We want a small pendant watch that hangs from a scrollwork brooch, for women who wear jackets and coats and don't want anything on the wrist. She lifts the watch to read it, and it has to be the right way up for her when she does. She'll sometimes wear the brooch alone, and some customers will want to add a safety chain. It must look like gold. We'd make about 300 a year, and materials, bought parts and shop time together should stay under €200 each.

Keep the brooch within 28 mm wide, the case within 20 mm across (crown and hanger aside), and the whole thing within 60 mm long when hanging. Neither brooch nor watch should be over 8 mm thick, and the lot should weigh no more than 15 g or it drags on a blouse. It should pin to anything from a blouse to a 3 mm coat lapel and stay pinned until she opens it on purpose. It must take a 5 N tug on the watch, and the watch mustn't drop off while she's pinning it on. Keep lint out; water doesn't matter. Any watchmaker should be able to open it with ordinary tools. It's jewellery, so no leaded metal where people touch it.

The movement is settled: hand-wound, 36 hours, 6 3/4 lignes, 15.3 mm across and 3 mm high. The stem sits 1.0 mm behind the dial seat, with a 0.9 x 0.225 thread. Hand pipes are 1.2 and 0.7 mm, and the hands' outer faces stand 0.9 and 1.2 mm in front of the dial seat. It takes two 0.7 mm dial feet. We're an ordinary small jewellery and watch-case workshop: benches, presses, lathes, mills, laser, wire tools, enamelling and plating, with trade casters, stampers, stone setters and watch-material wholesalers nearby.

## Design

**What a lapel and a tug ask for**

The whole piece weighs about 0.13 N, so its own weight hardly loads anything. The loads that matter are the 5 N tug, the thumb that bends the pin into its catch, and the push that clicks the watch on and off. Cloth needs room behind the brooch, and the 8 mm thickness limits that room.

**Decisions**

1. **Gilded base metal, not gold.** The brooch and case hold about 9 g of copper alloy. The same volume in 14 carat gold weighs 13 to 14 g. At €40 a gram that is over €500, and the total would reach about 17.5 g. I use lead-free phosphor bronze, brass and nickel silver, and stainless steel for the hook, gilded.

2. **The watch hangs on a fixed hook behind the brooch.** A closed ring needs pliers to remove. A 10 mm swivel clasp below the brooch makes the length about 61 mm. With the hook it is about 52 mm. The eyelet's 2.2 mm hole on 1.3 mm wire lets the watch swing and tip up.

3. **Twelve o'clock is at the crown.** The crown sits opposite the eyelet, so it hangs lowest. When the wearer lifts that end, the dial reads upright.

4. **The brooch is a flat frame with a separate leaf.** The frame is 1.2 mm thick. The leaf is 1 mm thick and dished 0.2 mm deep, and it closes the front of a slot through the frame. The hook's foot lies in that slot and is soldered to both. Two pips on the leaf place it. Catch and joint stand on 1.8 mm pads cast on the frame's back, which make room for a thick lapel under the pin.

5. **The hook's tongue is its own gate.** It dips to 0.6 mm from the frame, and the eyelet's rim is 1.05 mm. The rim must lift the tongue 0.45 mm; at about 28 N/mm that is 12.6 N. The stress is 12.6 N x 11.5 mm / 0.216 mm³, or about 670 MPa. The tight bend's curvature raises that to about 950 MPa on its inside, which stainless spring wire bears at some 1,350. With the 12 degree ramp and friction, the watch comes off at an estimated 5.3 to 7 N. Phosphor bronze is 1.75 times less stiff and would let go at 3 to 4 N, less than the tug. The tip ends 6 mm below the pin, so that the case passes the raised pin on its way on and off.

6. **A rotating catch, not an open hook.** In an open hook only the pin's light spring resists a brush of the sleeve. Here a slotted rotor turns 90 degrees and covers the mouth. The mouth faces the foot of the brooch, so the hanging weight drives the pin deeper in. The slot ends 0.15 mm off the rotor's axis and just past centre, so the pin's spring pushes the rotor towards shut. The horns also grip the rotor with 0.02 mm interference.

7. **The pin is 0.9 mm stainless spring wire.** It is free for 17.4 mm between head and rotor, and its stiffness there is 3.6 N/mm. Trued to stand 0.3 to 0.45 mm above its shut place, it presses with 1.1 to 1.6 N. To pass the horns I estimate up to 1.26 mm of bending. Stress is 1.5 x E x d x bend / length², which gives about 1,090 MPa against some 1,350 for the steel. Hard nickel silver would see about 700 MPa against some 600 and stay bent.

8. **The joint sets the pin's spring.** The pin head's heel lands on a floor between the ears before the point is home, so the last movement bends the wire. The head is 1.7 mm thick in a 1.8 mm gap. It opens to about 94 degrees, where its back touches the edge of the joint's seat.

9. **The band holds the movement directly.** A separate holder ring 1.5 mm thick would take the case from 18 to 21 mm. The band is bored 15.4 mm for the 15.3 mm movement. A wave spring presses movement and dial onto one seat with 3 N and takes up their tolerances. The stack is 2.5 mm from crystal top to dial, then dial 0.6, movement 3, spring 0.4 and back 0.6, in all 7.1 mm.

10. **A snap back, not a screwed one.** Threads cost two more fine cuts and mainly help a gasket, which nobody asks for. The bead is 0.08 mm larger than the back's lip on diameter. It is cut away to two lobes so that the parts can spring oval. A nick takes an ordinary case knife.

11. **The dial seat alone sets the stem height.** Face 0.4, glue 0.05, plate 0.15 and movement 1.0 put the stem 1.6 mm behind the seat. The crown's 1.5 mm pipe runs in a 1.8 mm hole with 0.15 mm all round, and the crown covers the hole.

12. **The dial and hands are plain and thin.** The pale acetate face carries twelve engraved ticks. Both hands are 0.15 mm thick, with 0.15 mm between dial and hour hand and again between the hands.

**Making 300 a year**

- Frame and leaf: investment cast. Striking dies at, say, €6,000 would add €20 to each piece in the first year. Edges are rounded, and the leaf's gate is hidden by the frame.
- Hook and chain ring: bent from plain round wire, the hook from 1.3 mm stainless spring wire and the ring from 0.9 mm nickel silver.
- Joint, catch and pin head: milled on the end of nickel silver bar and slit off. The catch's horns are milled straight.
- Rotor: milled from both sides of a small nickel silver plate.
- Pin: cut, curved up 3 degrees, stress relieved and pointed.
- Rivet: soft brass wire, spread in place.
- Band, back and eyelet: turned. The band's fits are cut after the eyelet is soldered on, so heat cannot spoil them.
- Dial face and plate: laser cut. Two 0.7 mm copper wire feet are soldered into the plate. Hands: cut from brass strip and reamed 0.01 mm tight.
- Bought: movement with stem, fluted crown, 15.1 mm acrylic crystal and wave spring. Stock catches and joints exist too. I make these to match the pin's spring, but they are the first saving to look at.

**Assembly**

1. Solder leaf, chain ring, joint and catch to the frame in their seats. Soft-solder the hook last, so that it stays springy, with the acid flux that stainless steel needs, and rinse well. Polish, strike with gold in an acid bath, without which gilding peels off the steel hook, and gild.
2. Drop in the rotor and curl the horns over it until it turns stiffly.
3. Press the pin into its head, rivet the head between the ears and true the pin.
4. Solder the eyelet to the rough band, finish the band, gild it and press in the crystal.
5. Fit dial and hands to the movement. With the stem drawn out, lower the movement into the band.
6. Trim the stem, lock the crown on it and push it in. Lay in the wave spring and snap on the back.
7. Click the watch through the hook's throat.

**Check against the brief**

- Gold look: met by gilding; the steel pin and its nickel silver head stay pale behind the frame.
- Brooch width 28 mm: met, about 25. Case 20 mm: met, 18. Length 60 mm: met, about 52.
- Thickness 8 mm: met as drawn; watch 7.1, brooch 7.9 with the catch shut, so the first castings must be measured for the 0.1 mm that is left. The watch hangs with its crystal 0.9 mm in front of the leaf.
- Mass 15 g: met, 13 g.
- Reads upright when lifted: met, with twelve o'clock at the crown. Brooch worn alone: met, as the watch slides off; about 1.5 mm of gilt hook then shows below the leaf. Safety chain: met, by a 3.6 mm ring.
- 3 mm lapel: met as drawn. Straight on the frame, the pin would clear it by only about 1.2 mm beside the catch and take a shallow bite of thick cloth. The pads make that 1.2 + 1.8 = 3.0 mm, with nothing to spare, so they must be cast high and milled to height. With a dish 1.1 mm deep the brooch would then be 8.8 mm thick; the 0.2 mm dish gives 8.8 - 0.9 = 7.9 mm at the cost of a flatter leaf. A blouse gets the same 0.9 mm pin with its 0.1 mm tip; how it marks fine cloth is to be tried.
- 5 N tug: the hook sees 5 x 1.65 / 0.216 = 38 MPa, or about 55 inside its bend, and the pin at most about 300 MPa on top of its spring stress of up to about 390, together 690. Both hold against some 1,350. The tug also tries to turn the rotor open with about 0.4 N·mm, which the horns' friction must resist: to be tested. All this is for a downward tug; pulled upwards along the tongue, the steel hook lets go at an estimated 3 x 1.75 = 5.3 N or more, which leaves little over 5 N. A throat 0.05 mm wider brings it down to 4.7 N, so the throat must be drawn narrower before release. That force, the hook's tight bend, its solder and its gilding need a trial.
- Stays pinned; watch stays on while pinning: both to be tested, with the forces above.
- Lint: to be tested. The back's seam and the stem hole have no gasket.
- Opens with ordinary tools: to be tested. I estimate 70 N to close the back and 23 N to lift it.
- No leaded metal: met by the alloys chosen, with certificates to be checked, also for the bought crown. Nickel release from the findings needs its own test.
- €200: not costed, so not shown. Gilding, casting and bought watch parts serve it, but materials, bought parts and shop time must be added up before release.

Weak spots still open: nothing stops the pin sideways, so forcing it about 0.3 mm further than the horns ask can bend it for good. It needs a stop, which isn't in the model yet. The band is only 0.2 mm thick between stem hole and back, and 0.12 mm at its broken outer edge, so that hole must be reamed to size.

design.py (build123d, millimetres) builds the pieces and their assembly, and ends with product, the parts list, where each made piece names the folder of its shop programs. Its other words: bodies: what moves as one, the first standing still; joins: how the copies of a body hold; joints: a tree, each at 0 in the pose drawn; after: joints that move first; holds_by: the pair that keeps a setting, or hand, or load; lifted: off the floor for this move; flexible: thin and springy; stops: copies that meet at the end of a range; order: each copy with the way it comes from, and how far; show: about six seconds of the product at work; slack: loose by nature, but captive; flexes: a piece that bends as the hinge; bends: pressed aside as the other moves; yearly: how many are made in a year; spec: the ratings, loads, sizes and flows of such a product; turn: leaves its place by turning; aside: pushed off its place meanwhile.

FILE: design.py
"""Lapel watch on a scroll brooch, lying face down."""
import math

from build123d import *


# Scroll frame, right half: runs of points, and between them the points at which the outline turns
FRAME_T, FRAME_ROUND, EDGE_ROUND = 1.2, 0.45, 0.15
SCROLLS = [[(1.8, 2.9), (2.6, 2.6), (3.4, 2.1), (4.6, 2), (6.1, 1.8), (7.7, 1.3), (9.3, 1.8), (10.5, 3.1), (10.9, 4.8), (10.4, 6.8), (8.8, 8.3), (7.1, 8.9)],
           (6.8, 9.3),
           [(7, 9.7), (8.4, 11), (10.3, 13.5), (11.7, 16.6), (12.3, 20), (11.8, 22.6), (10.3, 24.2), (8.2, 24.7), (6, 24.2), (4.2, 23.2),
            (3.1, 21.5), (2.9, 19.9), (3.4, 18.5), (4.5, 17.7), (5.5, 17.8)],
           (6, 18.4),
           [(5.7, 19.1), (5, 19.8), (4.8, 20.7), (5.4, 21.6), (6.6, 22), (8.1, 21.2), (8.9, 19), (8.7, 16.4), (7.6, 13.9), (6, 11.8), (4.6, 10.6)],
           (4.1, 10.5),
           [(3.8, 11), (3.8, 11.9), (3.3, 12.9), (2.3, 13.3), (1.2, 13), (0.4, 12.5)]]
WAIST_TOP, WAIST_BOTTOM = (0, 12.3), (0, 3)
LOWER_WINDOW = [[(4.5, 6.8), (5.5, 6.9), (6.7, 6.4), (7.7, 5.3), (7.9, 4.2), (7.3, 3.1), (6.4, 2.9)], (6.1, 3),
                [(5.9, 3.2), (5.4, 4), (4.4, 4.3)], (4.2, 4.4), [(4.1, 4.7), (4.1, 6.3)], (4.2, 6.6)]

# Leaf: its lobes from the stalk over the crest and back, and the right half of its foot
LEAF_T, LEAF_ROUND, LOBE_ROUND = 1, 0.4, 0.5
LOBES = [[(2, 12), (4.6, 14.2), (6.4, 16.2), (6.5, 17.4), (6, 18.6)],
         [(6, 18.6), (5.9, 19.8), (4.8, 20.8), (4.4, 23), (3.4, 25)],
         [(3.4, 25), (3.6, 26.8), (2.7, 28.3), (1.4, 28.6), (0.5, 28.2)],
         [(0.5, 28.2), (-0.5, 29), (-1.6, 28.6), (-2.1, 27.3)],
         [(-2.1, 27.3), (-3.1, 26.3), (-3.3, 24.4)],
         [(-3.3, 24.4), (-5.2, 24), (-6, 22.6), (-5.9, 21)],
         [(-5.9, 21), (-6.2, 18.6), (-5.6, 16.6), (-4.2, 14), (-2, 12)]]
LEAF_FOOT = [(2, 4), (2.3, 2.6), (3.2, 0.9), (2.8, -0.3), (1.4, -0.7)]
BOWL_Y, BOWL_W, BOWL_L, BOWL_DEPTH = 20, 5, 8, 0.2
DIMPLES = [(-0.6, 27.4), (1.9, 26.8), (-4.9, 19), (-3.8, 15.9), (4.9, 17.2), (3.5, 15.2)]
DIMPLE_D, DIMPLE_DEPTH = 1.8, 0.15
PIPS, PIP_R, PIP_H = [(0, 6.3), (-4.6, 22.3)], 0.6, 0.3  # they place the leaf on the frame
FRAME_Z = 3.3  # height of the frame's back; it brings the hook level with the eyelet

# Hook: each row is a straight length, then a bend's angle and radius
HOOK_D = 1.3
HOOK_R, HOOK_FOOT, HOOK_LEVEL, HOOK_TIP, HOOK_CHAMFER = 1.65, 5, 2, 3.6, 0.3  # the tip leaves over 5 to the pin, for the cloth and for the case as it goes on
THROAT, DIP, DIP_R = 0.6, 12, 4  # the tongue dips this near to the frame, so that the eyelet's rim must spring it open
DIP_L = (2 * HOOK_R - FRAME_T - THROAT - 2 * DIP_R * (1 - math.cos(math.radians(DIP)))) / math.sin(math.radians(DIP))
HOOK_BENDS = [(HOOK_FOOT, 180, HOOK_R), (HOOK_LEVEL, DIP, DIP_R), (DIP_L, -2 * DIP, DIP_R)]
HOOK_SLOT = HOOK_D + 0.2  # in the frame; it takes the hook's foot and stops its end
HOOK_Z = FRAME_Z - FRAME_T + HOOK_D / 2 + HOOK_R  # middle of its bend

# Ring for a safety chain, and the boss that cradles it
RING_D, RING_WIRE, RING_GAP, RING_LEAN, RING_AT = 3.6, 0.9, 4, 38, (5.7, 8.1)
BOSS_L, BOSS_W, BOSS_H, BOSS_ROUND = 2.8, 1.6, 0.35, 0.3
RING = Pos(*RING_AT, RING_WIRE / 2) * Rot(90 - RING_LEAN, 0, 0) * Pos(0, (RING_D - RING_WIRE) / 2)

# Safety catch and its rotor, seen along the pin: x points to the mouth, y away from the frame
PIN_Y, CATCH_X, CATCH_H, CATCH_R, CATCH_W, CATCH_SLIT = 20, -10.2, 1.4, 1.8, 2.1, 1
HORN_X, HORN_ANGLE, HORN_BEVEL = 1.1, 25, 0.9  # two horns reach over the pin, which enters from the side
LIP, SHELF, FOOT_CHAMFER = 0.75, 1.6, 0.4
SINK, SOLDER_GAP = 0.15, 0.05  # catch and joint stand in seats, which keep them in line
PAD_H, PAD_X, PAD_L, PAD_W, PAD_ROUND, PAD_EDGE = 1.8, 10.5, 2.6, 3.6, 0.3, 0.1  # the seats are in pads, which lift the pin over a 3 mm lapel
LUG_D, LUG_R, LUG_L, LUG_ANGLE, FIN_T, FIN_TOE, FIN_HEEL = 0.7, 2.4, 2.4, 45, 0.9, 1.7, 2
ROTOR_D, ROTOR_TIGHT, ROTOR_TURN = 2, 0.02, 90  # the horns are closed tight on the hub; the fin lies on the foot at both ends
MOUTH, MOUTH_DROOP, JAW_ROUND = 1.1, 12, 0.1  # open, the rotor's slot points down toward the frame, and hooks the pin
DETENT, DETENT_ANGLE = 0.15, 100  # the slot ends off the axis and past centre, so that the sprung pin holds the rotor shut

# Joint, pin head, rivet and pin
JOINT_X, RIVET_H, EAR_R, EAR_T, JOINT_GAP, JOINT_FRONT, FLOOR_W = 10.2, 1.6, 1.2, 0.6, 1.8, 1.5, 1
HEAD_T, HEAD_NOSE, HEAD_BACK, HEAD_BACK_R, HEAD_CHAMFER = 1.7, 2, (0.4, 0.9), 1.2, 0.3
RIVET_D, RIVET_HOLE, RIVET_HEAD, RIVET_HEAD_H = 0.8, 0.85, 1.4, 0.25  # the play lets the point go 0.6 toward the catch's mouth
PIN_D = 0.9
PIN_L, PIN_POINT, PIN_TIP, PIN_CHAMFER, PIN_H, PIN_OPEN, PIN_ASIDE = 20.2, 2.5, 0.1, 0.1, 1.25, 100, 5.3
SOCKET_D, SOCKET_L = PIN_D - 0.02, 3.1  # reamed through; the pin is pressed in
PIN_FREE, PIN_FREE_AT, PIN_FREE_L = 3, 0.5, 12  # drawn shut; free, it curves up by so many degrees, 0.6 at the catch, of which the rivet's play takes 0.3
PIN_SHUT = CATCH_H + DETENT + MOUTH - PIN_D  # its height where it enters the rotor, drawn a little into the end of the slot
PIN_SLOPE = math.degrees(math.atan2(RIVET_H + PIN_H - PIN_SHUT, JOINT_X - CATCH_X - CATCH_W / 2))
PIN_SEAT = Pos(0, PIN_H) * Rot(0, 0, PIN_SLOPE) * Pos(-HEAD_NOSE, 0) * Rot(0, -90, 0)

# Case: heights from the top of the crystal
CASE_R, EDGE_Z, SEAM_Z, SEAM_BREAK = 9, 2.5, 5.2, 0.08
BEZEL_R, BEZEL_Z, CRYSTAL_R, CRYSTAL_Z, SIGHT_R, DIAL_Z, BORE_R = 7.9, 1.7, 7.5, 2.2, 7, 2.5, 7.7
SNAP_ROOT, SNAP_BEAD, SNAP_LIP, SNAP_H, WALL_R, WALL_H, LEAD_IN = 8.36, 8.44, 8.4, 0.5, 8.1, 1.15, 0.1
SNAP_GRIP = 0.04  # on diameter, left when the back is home; each back is cut to its own band
LIP_H = SNAP_H * (SNAP_LIP + SNAP_GRIP / 2 - SNAP_ROOT) / (SNAP_BEAD - SNAP_ROOT)
RELIEF_R, RELIEF_ARC = 8.3, 120  # the bead is cut away to two lobes, so that band and back spring oval under a thumb
NICK_D, NICK_IN, NICK_DEPTH, NICK_ANGLE = 4, 0.4, 0.3, 45  # the nick, at one lobe, takes the case knife
RELIEFS = [NICK_ANGLE + side - RELIEF_ARC / 2 for side in (90, 270)]
STEM_HOLE = 1.8  # reamed clear of the crown's pipe, so that the dial's seat alone sets the stem's height; the crown covers it
BACK_H, BACK_DOME, BACK_ROUND = 1.9, 0.25, 1.1
WAVE_OD, WAVE_ID, WAVE_T, WAVE_H, WAVES = 15.2, 13.8, 0.15, 0.4, 3  # spring ring on the movement's rim, 0.9 high when free
EYELET_D, EYELET_HOLE, EYELET_T, EYELET_ROUND, EYELET_Y, EYELET_Z = 4.3, 2.2, 1, 0.25, 10.8, 4.4
SEAT_D, SEAT_W = 6, EYELET_T + 0.05  # the eyelet is let into the band
CROWN_D, CROWN_T, CROWN_CHAMFER, FLUTES, FLUTE_DEPTH = 4.1, 1.2, 0.2, 32, 0.18
PIPE_D, PIPE_L, CROWN_GAP = 1.5, 1.3, 0.1  # the gap is set by trimming the stem
CRYSTAL_D, CRYSTAL_DOME, CRYSTAL_T = 15.1, 1.3, 0.5  # stock size for a 15.0 seat

# Movement, dial and hands
MOVEMENT_R, MOVEMENT_H, STEM_H = 7.65, 3, 1  # 6 3/4 ligne calibre
STEM_D, STEM_PITCH, STEM_DRILL = 0.9, 0.225, 0.7  # tap 10 watch stem, S 0.9 x 0.225
STEM_L, STEM_THREAD, STEM_PULL, ARBOR_IN = 5.8, 2.4, 0.5, 1
TAP_DEPTH, DRILL_DEPTH = 1.5, 1.85  # the crown is screwed hard down, until the stem jams at the end of its thread
HOUR_PIPE, MINUTE_PIPE, HAND_TIGHT = 1.2, 0.7, 0.01  # standard 120/70 hand fitting; the hands' holes are the smaller
HOUR_H, MINUTE_H = 0.9, 1.2  # the calibre's hand heights, over its dial seat
HAND_T, HAND_W, HAND_TIP, HUB_W, HOUR_L, MINUTE_L = 0.15, 0.9, 0.3, 0.5, 4.2, 5.8
DIAL_R, FACE_T, GLUE_T, PLATE_T, DIAL_HOLE = 7.55, 0.4, 0.05, 0.15, 1.6
TICKS, TICK_R, TICK_L, TICK_W, TICK_DEPTH = 12, 6, 1.2, 0.15, 0.3
FOOT_D, FOOT_HOLE, FOOT_L, FEET = 0.7, 0.8, 2.8, [(5.5, 2.5), (-5.5, -2.5)]
PLATE_Z = DIAL_Z + FACE_T + GLUE_T
MOVEMENT_Z = PLATE_Z + PLATE_T
STEM_Z, HOUR_Z, MINUTE_Z = MOVEMENT_Z + STEM_H, MOVEMENT_Z - HOUR_H, MOVEMENT_Z - MINUTE_H
FLOOR_H = MOVEMENT_Z + MOVEMENT_H + WAVE_H - SEAM_Z  # here the back presses the spring ring

SWING, HANG, MINUTES = 32, (-0.25, -1.8), 610

UP = (Align.CENTER, Align.CENTER, Align.MIN)


def polar(radius, degrees):
    return radius * math.cos(math.radians(degrees)), radius * math.sin(math.radians(degrees))


def mirrored(outline):
    return [mirrored(item) if isinstance(item, list) else (-item[0], item[1]) for item in reversed(outline)]


def flowing(outline):
    """A closed outline: an arc turns through each single point, and a curve flows through each run."""
    runs = outline[::2]
    turns = [ThreePointArc(run[-1], point, following[0]) for run, point, following in zip(runs, outline[1::2], runs[1:] + runs[:1])]
    for k, run in enumerate(runs):
        Spline(*run, tangents=(turns[k - 1] % 1, turns[k] % 0), tangent_scalars=(1, 1))


def dome_radius(width, height):
    return (width**2 / 4 + height**2) / (2 * height)


def make_frame():
    with BuildPart() as frame:
        with BuildSketch():
            with BuildLine():
                flowing([*SCROLLS, WAIST_TOP, *mirrored(SCROLLS), WAIST_BOTTOM])
            make_face()
            with BuildSketch(mode=Mode.SUBTRACT):
                with BuildLine():
                    flowing(LOWER_WINDOW)
                make_face()
                mirror(about=Plane.YZ)
        extrude(amount=-FRAME_T)
        fillet(faces().sort_by(Axis.Z)[0].edges(), FRAME_ROUND)
        fillet(faces().sort_by(Axis.Z)[-1].edges(), EDGE_ROUND)
        with BuildSketch():
            SlotOverall(2 * HOOK_FOOT + HOOK_SLOT - HOOK_D, HOOK_SLOT, rotation=90)
        extrude(amount=-FRAME_T, mode=Mode.SUBTRACT)
        with BuildSketch():  # cradle for the chain ring
            with Locations(RING_AT):
                SlotOverall(BOSS_L, BOSS_W)
        extrude(amount=BOSS_H)
        fillet(faces().sort_by(Axis.Z)[-1].edges(), BOSS_ROUND)
        with BuildSketch():  # pads for the joint and the catch
            with Locations((PAD_X, PIN_Y), (-PAD_X, PIN_Y)):
                RectangleRounded(PAD_L, PAD_W, PAD_ROUND)
        extrude(amount=PAD_H)
        fillet(faces().group_by(Axis.Z)[-1].edges(), PAD_EDGE)
        with BuildSketch(Plane.XY.offset(PAD_H)):  # seat for the joint
            with Locations((JOINT_X + (EAR_R - JOINT_FRONT) / 2, PIN_Y)):
                Rectangle(JOINT_FRONT + EAR_R + SOLDER_GAP, JOINT_GAP + 2 * EAR_T + SOLDER_GAP)
        extrude(amount=-SINK, mode=Mode.SUBTRACT)
        with BuildSketch(Plane.XY.offset(PAD_H)):  # seat for the catch
            with Locations((CATCH_X, PIN_Y + (CATCH_R - SHELF) / 2)):
                Rectangle(*(size - 2 * (FOOT_CHAMFER - SINK) + SOLDER_GAP for size in (CATCH_W, CATCH_R + SHELF)))
        extrude(amount=-SINK, taper=45, mode=Mode.SUBTRACT)
        with Locations(RING):
            Torus((RING_D - RING_WIRE) / 2, (RING_WIRE + SOLDER_GAP) / 2, mode=Mode.SUBTRACT)
        with Locations([(x, y, PIP_H - PIP_R - FRAME_T) for x, y in PIPS]):
            Sphere(PIP_R + SOLDER_GAP / 2, rotation=(90, 0, 0), mode=Mode.SUBTRACT)
    return frame.part


def make_leaf():
    bowl_r, dimple_r = dome_radius(BOWL_W, BOWL_DEPTH), dome_radius(DIMPLE_D, DIMPLE_DEPTH)
    with BuildPart() as leaf:
        with BuildSketch():
            with BuildLine():
                for lobe in LOBES:
                    Spline(*lobe)
                foot = Spline(*LEAF_FOOT, *mirrored(LEAF_FOOT))
                Line(foot @ 0, LOBES[0][0])
                Line(foot @ 1, LOBES[-1][-1])
            make_face()
            fillet(vertices(), LOBE_ROUND)
        extrude(amount=-LEAF_T)
        fillet(faces().sort_by(Axis.Z)[0].edges(), LEAF_ROUND)
        fillet(faces().sort_by(Axis.Z)[-1].edges(), EDGE_ROUND)
        for z, mode in ((-LEAF_T, Mode.ADD), (0, Mode.SUBTRACT)):  # hollow behind; raised on the front
            with BuildPart(mode=mode):
                middle = (0, BOWL_Y, z + bowl_r - BOWL_DEPTH)
                with BuildSketch(Plane(middle)):
                    Ellipse(bowl_r, bowl_r * BOWL_L / BOWL_W)
                    split(bisect_by=Plane.YZ)
                revolve(axis=Axis(middle, (0, 1, 0)))
                with Locations([(x, y, z + dimple_r - DIMPLE_DEPTH) for x, y in DIMPLES]):
                    Sphere(dimple_r, rotation=(90, 0, 0))
                split(bisect_by=Plane.XY.offset(z + EDGE_ROUND), keep=Keep.BOTTOM)
        with Locations([(x, y, PIP_H - PIP_R) for x, y in PIPS]):
            Sphere(PIP_R, rotation=(90, 0, 0))
    return leaf.part


def make_hook():
    with BuildPart() as hook:
        with BuildLine() as path:
            at, way = Vector(HOOK_FOOT, -HOOK_R), Vector(-1, 0)
            for length, angle, radius in HOOK_BENDS:
                Line(at, at + way * length)
                bend = JernArc(at + way * length, way, radius, -angle)
                at, way = bend @ 1, bend % 1
            Line(at, at + way * HOOK_TIP)
        with BuildSketch(Plane((HOOK_FOOT, -HOOK_R), z_dir=(-1, 0, 0))):
            Circle(HOOK_D / 2)
        sweep(path=path.line)
        chamfer(faces().filter_by(GeomType.PLANE).edges(), HOOK_CHAMFER)
    return hook.part


def make_chain_ring():
    with BuildPart() as ring:
        with BuildSketch(Plane.XZ.rotated((0, 0, RING_GAP / 2 - 90))):
            with Locations(((RING_D - RING_WIRE) / 2, 0)):
                Circle(RING_WIRE / 2)
        revolve(revolution_arc=360 - RING_GAP)
    return ring.part


def make_joint():
    with BuildPart() as joint:
        with BuildSketch():
            with BuildLine():
                ear = CenterArc((0, 0), EAR_R, 0, 170)
                Polyline(ear @ 1, (-JOINT_FRONT, -RIVET_H - SINK), (EAR_R, -RIVET_H - SINK), ear @ 0)
            make_face()
            Circle(RIVET_D / 2, mode=Mode.SUBTRACT)
        extrude(amount=JOINT_GAP / 2 + EAR_T, both=True)
        with BuildSketch():  # the gap leaves a floor under the heel of the pin head
            Rectangle(4 * EAR_R, 4 * EAR_R)
            with Locations((FLOOR_W - JOINT_FRONT, -EAR_R)):
                Rectangle(2 * FLOOR_W, RIVET_H, align=Align.MAX, mode=Mode.SUBTRACT)
        extrude(amount=JOINT_GAP / 2, both=True, mode=Mode.SUBTRACT)
    return joint.part


def head_outline():
    with BuildSketch() as outline:
        with BuildLine():
            eye = CenterArc((0, 0), EAR_R, -90, 66)
            back = CenterArc(HEAD_BACK, HEAD_BACK_R, -24, 116)
            Line(eye @ 1, back @ 0)
            nose = [(PIN_SEAT * Pos(0, side * HEAD_T / 2)).position for side in (1, -1)]
            Polyline(back @ 1, *nose, (-JOINT_FRONT, -EAR_R), eye @ 0)
        make_face()
    return outline.sketch


def make_pin_head():
    with BuildPart() as head:
        add(head_outline())
        extrude(amount=HEAD_T / 2, both=True)
        chamfer(faces().filter_by(Axis.Z).edges(), HEAD_CHAMFER)
        Hole(RIVET_HOLE / 2)
        with Locations(PIN_SEAT):
            Hole(SOCKET_D / 2)
    return head.part


def make_rivet():
    grip = JOINT_GAP / 2 + EAR_T
    with BuildPart() as rivet:
        with BuildSketch(Plane.XZ):
            with BuildLine():
                Polyline((0, grip + RIVET_HEAD_H), (0, 0), (RIVET_D / 2, 0), (RIVET_D / 2, grip), (RIVET_HEAD / 2, grip))
                TangentArc((0, grip + RIVET_HEAD_H), (RIVET_HEAD / 2, grip), tangent=(1, 0))
            make_face()
        revolve()
        mirror(about=Plane.XY)
    return rivet.part


def make_pin():
    with BuildPart() as pin:
        with BuildSketch(Plane.XZ):
            Polygon((0, -SOCKET_L), (PIN_D / 2, -SOCKET_L), (PIN_D / 2, PIN_L - PIN_POINT), (PIN_TIP / 2, PIN_L), (0, PIN_L), align=None)
        revolve()
        chamfer(faces().sort_by(Axis.Z)[0].edges(), PIN_CHAMFER)
    return pin.part


def catch_outline(closed):
    """Before they are curled over the rotor, the horns stand upright."""
    hub, base = ROTOR_D / 2, -CATCH_H - SINK
    with BuildSketch() as outline:
        with BuildLine():
            foot = Polyline((0, 0), (0, -LIP), (SHELF, -LIP), (SHELF, base), (-CATCH_R, base), (-CATCH_R, 0))
            if closed:
                horn = CenterArc((0, 0), CATCH_R, 180, -math.degrees(math.acos(-HORN_X / CATCH_R)))
                Polyline(horn @ 1, (HORN_X, HORN_X * math.tan(math.radians(HORN_ANGLE))), foot @ 0)
            else:
                top = math.radians(180 - HORN_ANGLE) * (CATCH_R + hub) / 2
                Polyline(foot @ 1, (-CATCH_R, top - HORN_BEVEL), (-HORN_X / math.cos(math.radians(HORN_ANGLE)), top), (-hub, top), (-hub, 0), foot @ 0)
        make_face()
        Circle(hub, mode=Mode.SUBTRACT)
        chamfer(vertices().group_by(Axis.Y)[0], FOOT_CHAMFER)
    return outline.sketch


def make_catch(closed=True):
    with BuildPart() as catch:
        add(catch_outline(closed))
        extrude(amount=CATCH_W / 2, both=True)
        with BuildSketch(Plane.YZ):  # the foot narrows along the pin too
            with Locations([(-CATCH_H - SINK, side * CATCH_W / 2) for side in (-1, 1)]):
                RegularPolygon(FOOT_CHAMFER, 4)
            with Locations((-LIP, 0)):  # slit for the rotor's fin
                Rectangle(3 * CATCH_R, CATCH_SLIT, align=(Align.MIN, Align.CENTER))
        extrude(amount=2 * CATCH_R, both=True, mode=Mode.SUBTRACT)
    return catch.part


def make_rotor():
    lug, hub, slot = Vector(polar(LUG_R, LUG_ANGLE)), (ROTOR_D + ROTOR_TIGHT) / 2, -ROTOR_TURN - MOUTH_DROOP
    with BuildPart() as rotor:
        with BuildSketch():
            Polygon((0, -LIP), (FIN_TOE, -LIP), *[lug + polar(LUG_D / 2, LUG_ANGLE + side) for side in (-55, 45)], (-LIP, FIN_HEEL), (-LIP, 0), align=None)
        extrude(amount=FIN_T / 2, both=True)
        Cylinder(hub, CATCH_W)
        with Locations(lug):
            Cylinder(LUG_D / 2, LUG_L)
        with BuildSketch():
            with Locations(Vector(polar(DETENT, DETENT_ANGLE)) + polar(hub, slot)):
                SlotCenterToCenter(2 * hub, MOUTH, rotation=slot)
        extrude(amount=CATCH_W, both=True, mode=Mode.SUBTRACT)
        fillet(edges().filter_by(Axis.Z).sort_by(Axis.Y)[0], JAW_ROUND)
    return rotor.part

def make_band():
    with BuildPart() as band:
        with BuildSketch(Plane.XZ):
            Polygon((CRYSTAL_R, BEZEL_Z), (BEZEL_R, BEZEL_Z), (CASE_R, EDGE_Z), (CASE_R, SEAM_Z - SEAM_BREAK), (CASE_R - SEAM_BREAK, SEAM_Z),
                    (SNAP_ROOT, SEAM_Z), (SNAP_BEAD, SEAM_Z + SNAP_H), (WALL_R, SEAM_Z + WALL_H), (BORE_R, SEAM_Z + WALL_H),
                    (BORE_R, DIAL_Z), (SIGHT_R, DIAL_Z), (SIGHT_R, CRYSTAL_Z), (CRYSTAL_R, CRYSTAL_Z), align=None)
        revolve()
        with Locations(Location((0, 0, STEM_Z), (90, 0, 0))):
            Cylinder(STEM_HOLE / 2, CASE_R, align=UP, mode=Mode.SUBTRACT)
        with BuildSketch(Plane.XY.offset(SEAM_Z)):
            for start in RELIEFS:
                SlotArc(Edge.make_circle(RELIEF_R + NICK_D / 2, start_angle=start, end_angle=start + RELIEF_ARC), NICK_D)
        extrude(amount=WALL_H, mode=Mode.SUBTRACT)
        with Locations((*polar(CASE_R - NICK_IN + NICK_D / 2, NICK_ANGLE), SEAM_Z - NICK_DEPTH)):
            Cylinder(NICK_D / 2, BACK_H, align=UP, mode=Mode.SUBTRACT)
        with Locations((0, EYELET_Y - EYELET_D / 2 + SEAT_D / 2, EYELET_Z)):
            Cylinder(SEAT_D / 2, SEAT_W, mode=Mode.SUBTRACT)
    return band.part


def make_eyelet():
    with BuildPart() as eyelet:
        Cylinder(EYELET_D / 2, EYELET_T)
        Hole(EYELET_HOLE / 2)
        fillet(edges().filter_by(GeomType.CIRCLE), EYELET_ROUND)
    return eyelet.part

def make_back():
    with BuildPart() as back:
        with BuildSketch(Plane.XZ):
            with BuildLine():
                top = TangentArc((0, BACK_H), (CASE_R, BACK_H - BACK_DOME), tangent=(1, 0))
                Polyline(top @ 1, (CASE_R, SEAM_BREAK), (CASE_R - SEAM_BREAK, 0), (SNAP_LIP + LEAD_IN, 0), (SNAP_LIP, LIP_H),
                         (SNAP_LIP + SNAP_BEAD - SNAP_ROOT, LIP_H + SNAP_H), (WALL_R, FLOOR_H), (0, FLOOR_H), top @ 0)
            make_face()
            fillet(vertices().sort_by_distance(top @ 1)[0], BACK_ROUND)
        revolve()
    return back.part


def fluting():
    """Corners of the crown's section: a crest and a root for each flute."""
    return [polar(CROWN_D / 2 - FLUTE_DEPTH * (share > 0.5), 360 / FLUTES * (k + share)) for k in range(FLUTES) for share in (-0.15, 0.15, 0.501)]


def make_crown():
    with BuildPart() as crown:
        Cylinder(CROWN_D / 2, CROWN_T, align=UP)
        chamfer(edges().filter_by(GeomType.CIRCLE), CROWN_CHAMFER)
        with BuildSketch():
            Polygon(*fluting(), align=None)
        extrude(amount=CROWN_T, mode=Mode.INTERSECT)
        with Locations((0, 0, -PIPE_L)):
            Cylinder(PIPE_D / 2, PIPE_L, align=UP)
            Cylinder(STEM_D / 2, TAP_DEPTH, align=UP, mode=Mode.SUBTRACT)
            Cylinder(STEM_DRILL / 2, DRILL_DEPTH, align=UP, mode=Mode.SUBTRACT)
    return crown.part


def make_dial_face():
    with BuildPart() as face:
        Cylinder(DIAL_R, FACE_T, align=UP)
        Hole(DIAL_HOLE / 2)
        with BuildSketch():
            with PolarLocations(TICK_R, TICKS):
                SlotCenterToCenter(TICK_L, TICK_W)
        extrude(amount=TICK_DEPTH, mode=Mode.SUBTRACT)
    return face.part


def make_dial_plate():
    with BuildPart() as plate:
        Cylinder(DIAL_R, PLATE_T, align=UP)
        Hole(DIAL_HOLE / 2)
        with Locations(FEET):
            Hole(FOOT_HOLE / 2)
    return plate.part


def make_dial_foot():
    with BuildPart() as foot:
        Cylinder(FOOT_D / 2, FOOT_L, align=UP)
    return foot.part


def hand(length, hole):
    with BuildPart() as blade:
        with BuildSketch():
            Circle(hole / 2 + HUB_W)
            Polygon((0, -HAND_TIP), (length / 2, -HAND_W / 2), (length, -HAND_TIP / 2), (length, HAND_TIP / 2), (length / 2, HAND_W / 2), (0, HAND_TIP), align=None)
        extrude(amount=HAND_T)
        Hole(hole / 2)
    return blade.part


def make_hour_hand():
    return hand(HOUR_L, HOUR_PIPE - HAND_TIGHT)


def make_minute_hand():
    return hand(MINUTE_L, MINUTE_PIPE - HAND_TIGHT)


def make_crystal():
    with BuildPart() as crystal:
        for wall, mode in ((0, Mode.ADD), (CRYSTAL_T, Mode.SUBTRACT)):
            radius = CRYSTAL_D / 2 - wall
            with BuildSketch(Plane.XZ):
                with BuildLine():
                    dome = TangentArc((0, wall), (radius, CRYSTAL_DOME + 0.7 * wall), tangent=(1, 0))
                    Polyline(dome @ 1, (radius, CRYSTAL_Z), (0, CRYSTAL_Z), dome @ 0)
                make_face()
            revolve(mode=mode)
        chamfer(faces().sort_by(Axis.Z)[-1].outer_wire().edges(), LEAD_IN)
    return crystal.part


def make_movement():
    with BuildPart() as movement:
        Cylinder(MOVEMENT_R, MOVEMENT_H, align=UP)
        chamfer(edges().filter_by(GeomType.CIRCLE), LEAD_IN)
        Cylinder(HOUR_PIPE / 2 + 0.03, ARBOR_IN, align=UP, mode=Mode.SUBTRACT)
        with Locations(FEET):
            Cylinder(FOOT_HOLE / 2, FOOT_L, align=UP, mode=Mode.SUBTRACT)
        with Locations(Location((0, STEM_L - CASE_R - CROWN_GAP + PIPE_L - TAP_DEPTH, STEM_H), (90, 0, 0))):
            Cylinder(STEM_D / 2 + 0.02, STEM_L, align=UP, mode=Mode.SUBTRACT)
    return movement.part


def make_spring_ring():
    rise = (WAVE_H - WAVE_T) / 2
    with BuildPart() as ring:
        rims = [Edge.make_spline([(*polar(d / 2, a), rise + polar(rise, WAVES * a)[0]) for a in range(0, 360, 10)], periodic=True) for d in (WAVE_ID, WAVE_OD)]
        extrude(Face.make_surface_from_curves(*rims), amount=WAVE_T, dir=(0, 0, 1))
    return ring.part


def make_stem():
    with BuildPart() as stem:
        Cylinder(STEM_D / 2, STEM_L, align=UP)
    return stem.part


def make_hour_wheel():
    with BuildPart() as pipe:
        Cylinder(HOUR_PIPE / 2, HOUR_H + ARBOR_IN, align=UP)
        Hole(MINUTE_PIPE / 2 + 0.03)
    return pipe.part


def make_cannon_pinion():
    with BuildPart() as pipe:
        Cylinder(MINUTE_PIPE / 2, MINUTE_H + ARBOR_IN, align=UP)
    return pipe.part


BROOCH = Pos(0, 0, FRAME_Z)
HINGE = BROOCH * Pos(JOINT_X, PIN_Y, PAD_H + RIVET_H) * Rot(90, 0, 0)
LATCH = BROOCH * Pos(CATCH_X, PIN_Y, PAD_H + CATCH_H) * Rot(0, 0, -90) * Rot(90, 0, 0)
WATCH = Pos(*HANG) * Rot(0, 0, SWING) * Pos(0, -EYELET_Y)
CROWN = WATCH * Pos(0, -CASE_R - CROWN_GAP, STEM_Z) * Rot(90, 0, 0)
OUTWARD = [*polar(1, SWING - 90), 0]

if __name__ == "__main__":
    foot = make_dial_foot()
    assembly = Compound(children=[
        BROOCH * make_frame(),  # Frame-1
        BROOCH * Pos(0, 0, -FRAME_T) * make_leaf(),  # Leaf-1
        Pos(0, 0, HOOK_Z) * Rot(90, 90, 0) * make_hook(),  # Hook-1
        BROOCH * RING * make_chain_ring(),  # Chain ring-1
        HINGE * make_joint(),  # Joint-1
        HINGE * make_pin_head(),  # Pin head-1
        HINGE * make_rivet(),  # Rivet-1
        HINGE * PIN_SEAT * make_pin(),  # Pin-1
        LATCH * make_catch(),  # Catch-1
        LATCH * make_rotor(),  # Rotor-1
        WATCH * make_band(),  # Case band-1
        WATCH * Pos(0, EYELET_Y, EYELET_Z) * make_eyelet(),  # Eyelet-1
        WATCH * Pos(0, 0, SEAM_Z) * make_back(),  # Case back-1
        WATCH * make_crystal(),  # Crystal-1
        CROWN * make_crown(),  # Crown-1
        CROWN * Pos(0, 0, TAP_DEPTH - PIPE_L - STEM_L) * make_stem(),  # Stem-1
        WATCH * Pos(0, 0, MOVEMENT_Z) * make_movement(),  # Movement-1
        WATCH * Pos(0, 0, MOVEMENT_Z + MOVEMENT_H) * make_spring_ring(),  # Spring ring-1
        WATCH * Pos(0, 0, HOUR_Z) * make_hour_wheel(),  # Hour wheel-1
        WATCH * Pos(0, 0, MINUTE_Z) * make_cannon_pinion(),  # Cannon pinion-1
        WATCH * Pos(0, 0, DIAL_Z) * make_dial_face(),  # Dial face-1
        WATCH * Pos(0, 0, PLATE_Z) * make_dial_plate(),  # Dial plate-1
        *[WATCH * Pos(x, y, PLATE_Z) * foot for x, y in FEET],  # Dial foot
        WATCH * Pos(0, 0, HOUR_Z) * Rot(0, 0, MINUTES / 2 - 90) * make_hour_hand(),  # Hour hand-1
        WATCH * Pos(0, 0, MINUTE_Z) * Rot(0, 0, MINUTES * 6 - 90) * make_minute_hand(),  # Minute hand-1
    ])


def made(folder, material, finish="gold", **more):
    return {"folder": folder, "material": material, "finish": finish, **more}


CALIBRE = f"hand-wound watch movement, 6 3/4 lignes, 17 jewels, 21600 beats an hour, 36 hours, 120/70 hand fitting {HOUR_H} and {MINUTE_H} high"
ABOVE, BELOW = {"from": [0, 0, 1], "travel": 10}, {"from": [0, 0, -1], "travel": 10}

product = {
    "name": "Lapel watch on a scroll brooch",
    "yearly": 300,
    "pieces": {
        "Frame": made("frame", "phosphor bronze"),
        "Leaf": made("leaf", "phosphor bronze"),
        "Hook": made("hook", "stainless spring steel 301", flexible=True),
        "Chain ring": made("chain_ring", "nickel silver"),
        "Joint": made("joint", "nickel silver"),
        "Pin head": made("pin_head", "nickel silver", "nickel"),
        "Rivet": made("rivet", "brass C260", set=True),
        "Pin": made("pin", "stainless spring steel 301", "steel", flexible=True),
        "Catch": made("catch", "nickel silver", set=True),
        "Rotor": made("rotor", "nickel silver"),
        "Case band": made("case_band", "phosphor bronze"),
        "Eyelet": made("eyelet", "brass C260"),
        "Case back": made("case_back", "brass C260"),
        "Dial face": made("dial_face", "acetate", "#f1ede4 plastic"),
        "Dial plate": made("dial_plate", "brass C260", "brass"),
        "Dial foot": made("dial_foot", "copper", "copper"),
        "Hour hand": made("hour_hand", "brass C260"),
        "Minute hand": made("minute_hand", "brass C260"),
        "Crystal": {"bought": "domed acrylic watch crystal 15.1 with tension ring", "material": "acrylic", "finish": "clear", "grams": 0.15},  # its ring is not drawn
        "Crown": {"bought": f"gilt fluted watch crown {CROWN_D}, tap 10, pipe {PIPE_D} x {PIPE_L}", "material": "nickel silver", "finish": "gold", "grams": 0.14,
                  "threads": [{"male": False, "d": STEM_D, "pitch": STEM_PITCH, "from": [0, 0, -PIPE_L], "to": [0, 0, TAP_DEPTH - PIPE_L]}]},
        "Spring ring": {"bought": f"wave spring washer {WAVE_OD} x {WAVE_ID} x {WAVE_T}, 3 N at {WAVE_H} high", "material": "stainless spring steel 301", "finish": "steel",
                        "grams": 0.04, "flexible": True},
        "Movement": {"bought": CALIBRE, "material": "brass", "finish": "nickel", "grams": 3},
        "Stem": {"bought": CALIBRE, "material": "steel", "finish": "steel", "grams": 0.03,
                 "threads": [{"male": True, "d": STEM_D, "pitch": STEM_PITCH, "from": [0, 0, STEM_L], "to": [0, 0, STEM_L - STEM_THREAD]}]},
        "Hour wheel": {"bought": CALIBRE, "material": "brass", "finish": "brass", "grams": 0.011},
        "Cannon pinion": {"bought": CALIBRE, "material": "steel", "finish": "steel", "grams": 0.007},
    },
    "bodies": {
        "brooch": ["Frame-1"],
        "pin": ["Pin head-1"],
        "point": ["Pin-1"],
        "rotor": ["Rotor-1"],
        "watch": ["Case band-1", "Eyelet-1", "Case back-1", "Crystal-1", "Movement-1", "Spring ring-1", "Dial face-1", "Dial plate-1", "Dial foot-1", "Dial foot-2"],
        "crown": ["Crown-1", "Stem-1"],
        "hour": ["Hour wheel-1", "Hour hand-1"],
        "minute": ["Cannon pinion-1", "Minute hand-1"],
    },
    "joins": [  # hard solder; the hook goes on last with tin-silver solder, which leaves it springy
        ["Leaf-1", "Frame-1", "solder"], ["Hook-1", "Frame-1", "solder"], ["Hook-1", "Leaf-1", "solder"], ["Chain ring-1", "Frame-1", "solder"],
        ["Joint-1", "Frame-1", "solder"], ["Catch-1", "Frame-1", "solder"], ["Rivet-1", "Joint-1", "stake"], ["Pin-1", "Pin head-1", "press"],
        ["Eyelet-1", "Case band-1", "solder"], ["Crystal-1", "Case band-1", "press"], ["Case back-1", "Case band-1", "snap"],
        ["Dial foot-1", "Dial plate-1", "solder"], ["Dial foot-2", "Dial plate-1", "solder"], ["Dial face-1", "Dial plate-1", "glue"],
        ["Hour hand-1", "Hour wheel-1", "press"], ["Minute hand-1", "Cannon pinion-1", "press"],
        ["Crown-1", "Stem-1", "glue"],  # thread locker, since the crown turns both ways
    ],
    "joints": [
        {"name": "catch", "type": "hinge", "on": "brooch", "moves": "rotor", "at": LATCH.position, "axis": [-1, 0, 0], "range": [0, ROTOR_TURN],
         "holds_by": ["Rotor-1", "Pin-1"]},
        {"name": "pin", "type": "hinge", "on": "brooch", "moves": "pin", "at": HINGE.position, "axis": [0, 1, 0], "range": [0, PIN_OPEN],
         "after": {"catch": ROTOR_TURN, "aside": PIN_ASIDE}, "holds_by": "hand"},
        # the pin springs down and sideways, out from under the horns
        {"name": "aside", "type": "hinge", "on": "pin", "moves": "point", "at": (HINGE * PIN_SEAT).position, "axis": [0, *polar(1, 90 + MOUTH_DROOP)],
         "range": [0, PIN_ASIDE], "after": {"catch": ROTOR_TURN}, "flexes": "Pin-1"},
        {"name": "hang", "type": "ball", "on": "brooch", "moves": "watch", "at": [0, 0, HOOK_Z], "axis": [-1, 0, 0], "slack": True, "lifted": True},
        {"name": "crown", "type": "turn-slide", "on": "watch", "moves": "crown", "at": CROWN.position, "axis": OUTWARD, "range": [0, STEM_PULL],
         "holds_by": ["Stem-1", "Movement-1"]},
        {"name": "minute", "type": "hinge", "on": "watch", "moves": "minute", "at": WATCH.position, "axis": [0, 0, 1]},
        {"name": "hour", "type": "hinge", "on": "watch", "moves": "hour", "at": WATCH.position, "axis": [0, 0, 1]},
    ],
    "stops": [
        {"joint": "catch", "at": 0, "between": ["Rotor-1", "Catch-1"]},
        {"joint": "catch", "at": ROTOR_TURN, "between": ["Rotor-1", "Catch-1"]},
        {"joint": "pin", "at": 0, "between": ["Pin head-1", "Joint-1"]},
        {"joint": "pin", "at": PIN_OPEN, "between": ["Pin head-1", "Frame-1"]},
    ],
    "bends": [["Pin-1", "Rotor-1"]],
    "spec": {"grams": 13, "loads": [{"on": "Hook-1", "newtons": 5, "way": [0, -1, 0], "at": [0, -HOOK_R, HOOK_Z]}]},  # a tug on the watch
    "order": [
        {"put": ["Leaf-1"]},
        {"put": ["Frame-1"], **ABOVE},
        {"put": ["Chain ring-1", "Joint-1", "Catch-1"], **ABOVE},
        {"put": ["Hook-1"], **ABOVE},
        {"put": ["Rotor-1"], **ABOVE},  # the horns are then curled over it, until it turns stiffly
        {"group": "pin stem", "steps": [{"put": ["Pin head-1"]}, {"put": ["Pin-1"], "from": Plane(HINGE * PIN_SEAT).z_dir, "travel": 5}]},
        {"put": ["@pin stem"], "path": [[7, 0, 0.45], [0, 0, 10]]},
        {"put": ["Rivet-1"], "from": [0, 1, 0], "travel": 8},  # the pin is then trued, to stand 0.3 to 0.45 over its place in the shut rotor
        {"group": "case", "steps": [
            {"put": ["Case band-1"]},
            {"put": ["Eyelet-1"], "from": [-v for v in OUTWARD], "travel": 5},
            {"put": ["Crystal-1"], **BELOW},
            {"group": "works", "steps": [
                {"put": ["Movement-1", "Hour wheel-1", "Cannon pinion-1"]},
                {"group": "dial", "steps": [{"put": ["Dial plate-1"]}, {"put": ["Dial foot-1", "Dial foot-2"], **ABOVE}, {"put": ["Dial face-1"], **BELOW}]},
                {"put": ["@dial"], **BELOW},  # the movement's own screws clamp the feet; they are not drawn
                {"put": ["Hour hand-1"], **BELOW},
                {"put": ["Minute hand-1"], **BELOW}]},
            {"put": ["@works"], **ABOVE},  # with its stem drawn out
            {"group": "winder", "steps": [{"put": ["Stem-1"]}, {"put": ["Crown-1"], "from": OUTWARD, "travel": 5}]},
            {"put": ["@winder"], "from": OUTWARD, "travel": 8},  # the movement's setting lever then retains the stem
            {"put": ["Spring ring-1"], **ABOVE},
            {"put": ["Case back-1"], **ABOVE}]},
        {"put": ["@case"], "turn": {"at": [0, -0.2, HOOK_Z + 0.1], "axis": [-1, -0.12, 0], "angle": 90},  # along the tongue, through its throat and round the bend
         "path": [[0.3, 3, 0], [0, 4, -0.55], [0, 7.5, 0], [0, 1, 0.2], [0, 0, 10]]},
    ],
    "show": [
        {"move": {"catch": ROTOR_TURN}, "seconds": 0.4},
        {"move": {"aside": PIN_ASIDE}, "seconds": 0.2},
        {"move": {"pin": PIN_OPEN}, "seconds": 0.6},
        {"move": {"pin": 0}, "seconds": 0.6},
        {"move": {"aside": 0}, "seconds": 0.2},
        {"move": {"catch": 0}, "seconds": 0.4},
        {"move": {"hang.tilt": -10}, "seconds": 0.4},
        {"move": {"hang.tilt": 0}, "seconds": 0.4},
        {"move": {"hang.turn": -30}, "seconds": 0.4},
        {"move": {"hang.turn": 80}, "seconds": 0.7},
        {"move": {"crown.turn": 360}, "seconds": 0.6},
        {"move": {"crown.slide": STEM_PULL}, "seconds": 0.2},
        {"move": {"crown.turn": 1080, "minute": 720, "hour": 720 / 12}, "seconds": 1.5, "steady": True},
        {"move": {"crown.slide": 0}, "seconds": 0.2},
        {"move": {"hang.turn": 0}, "seconds": 0.6},
    ],
}
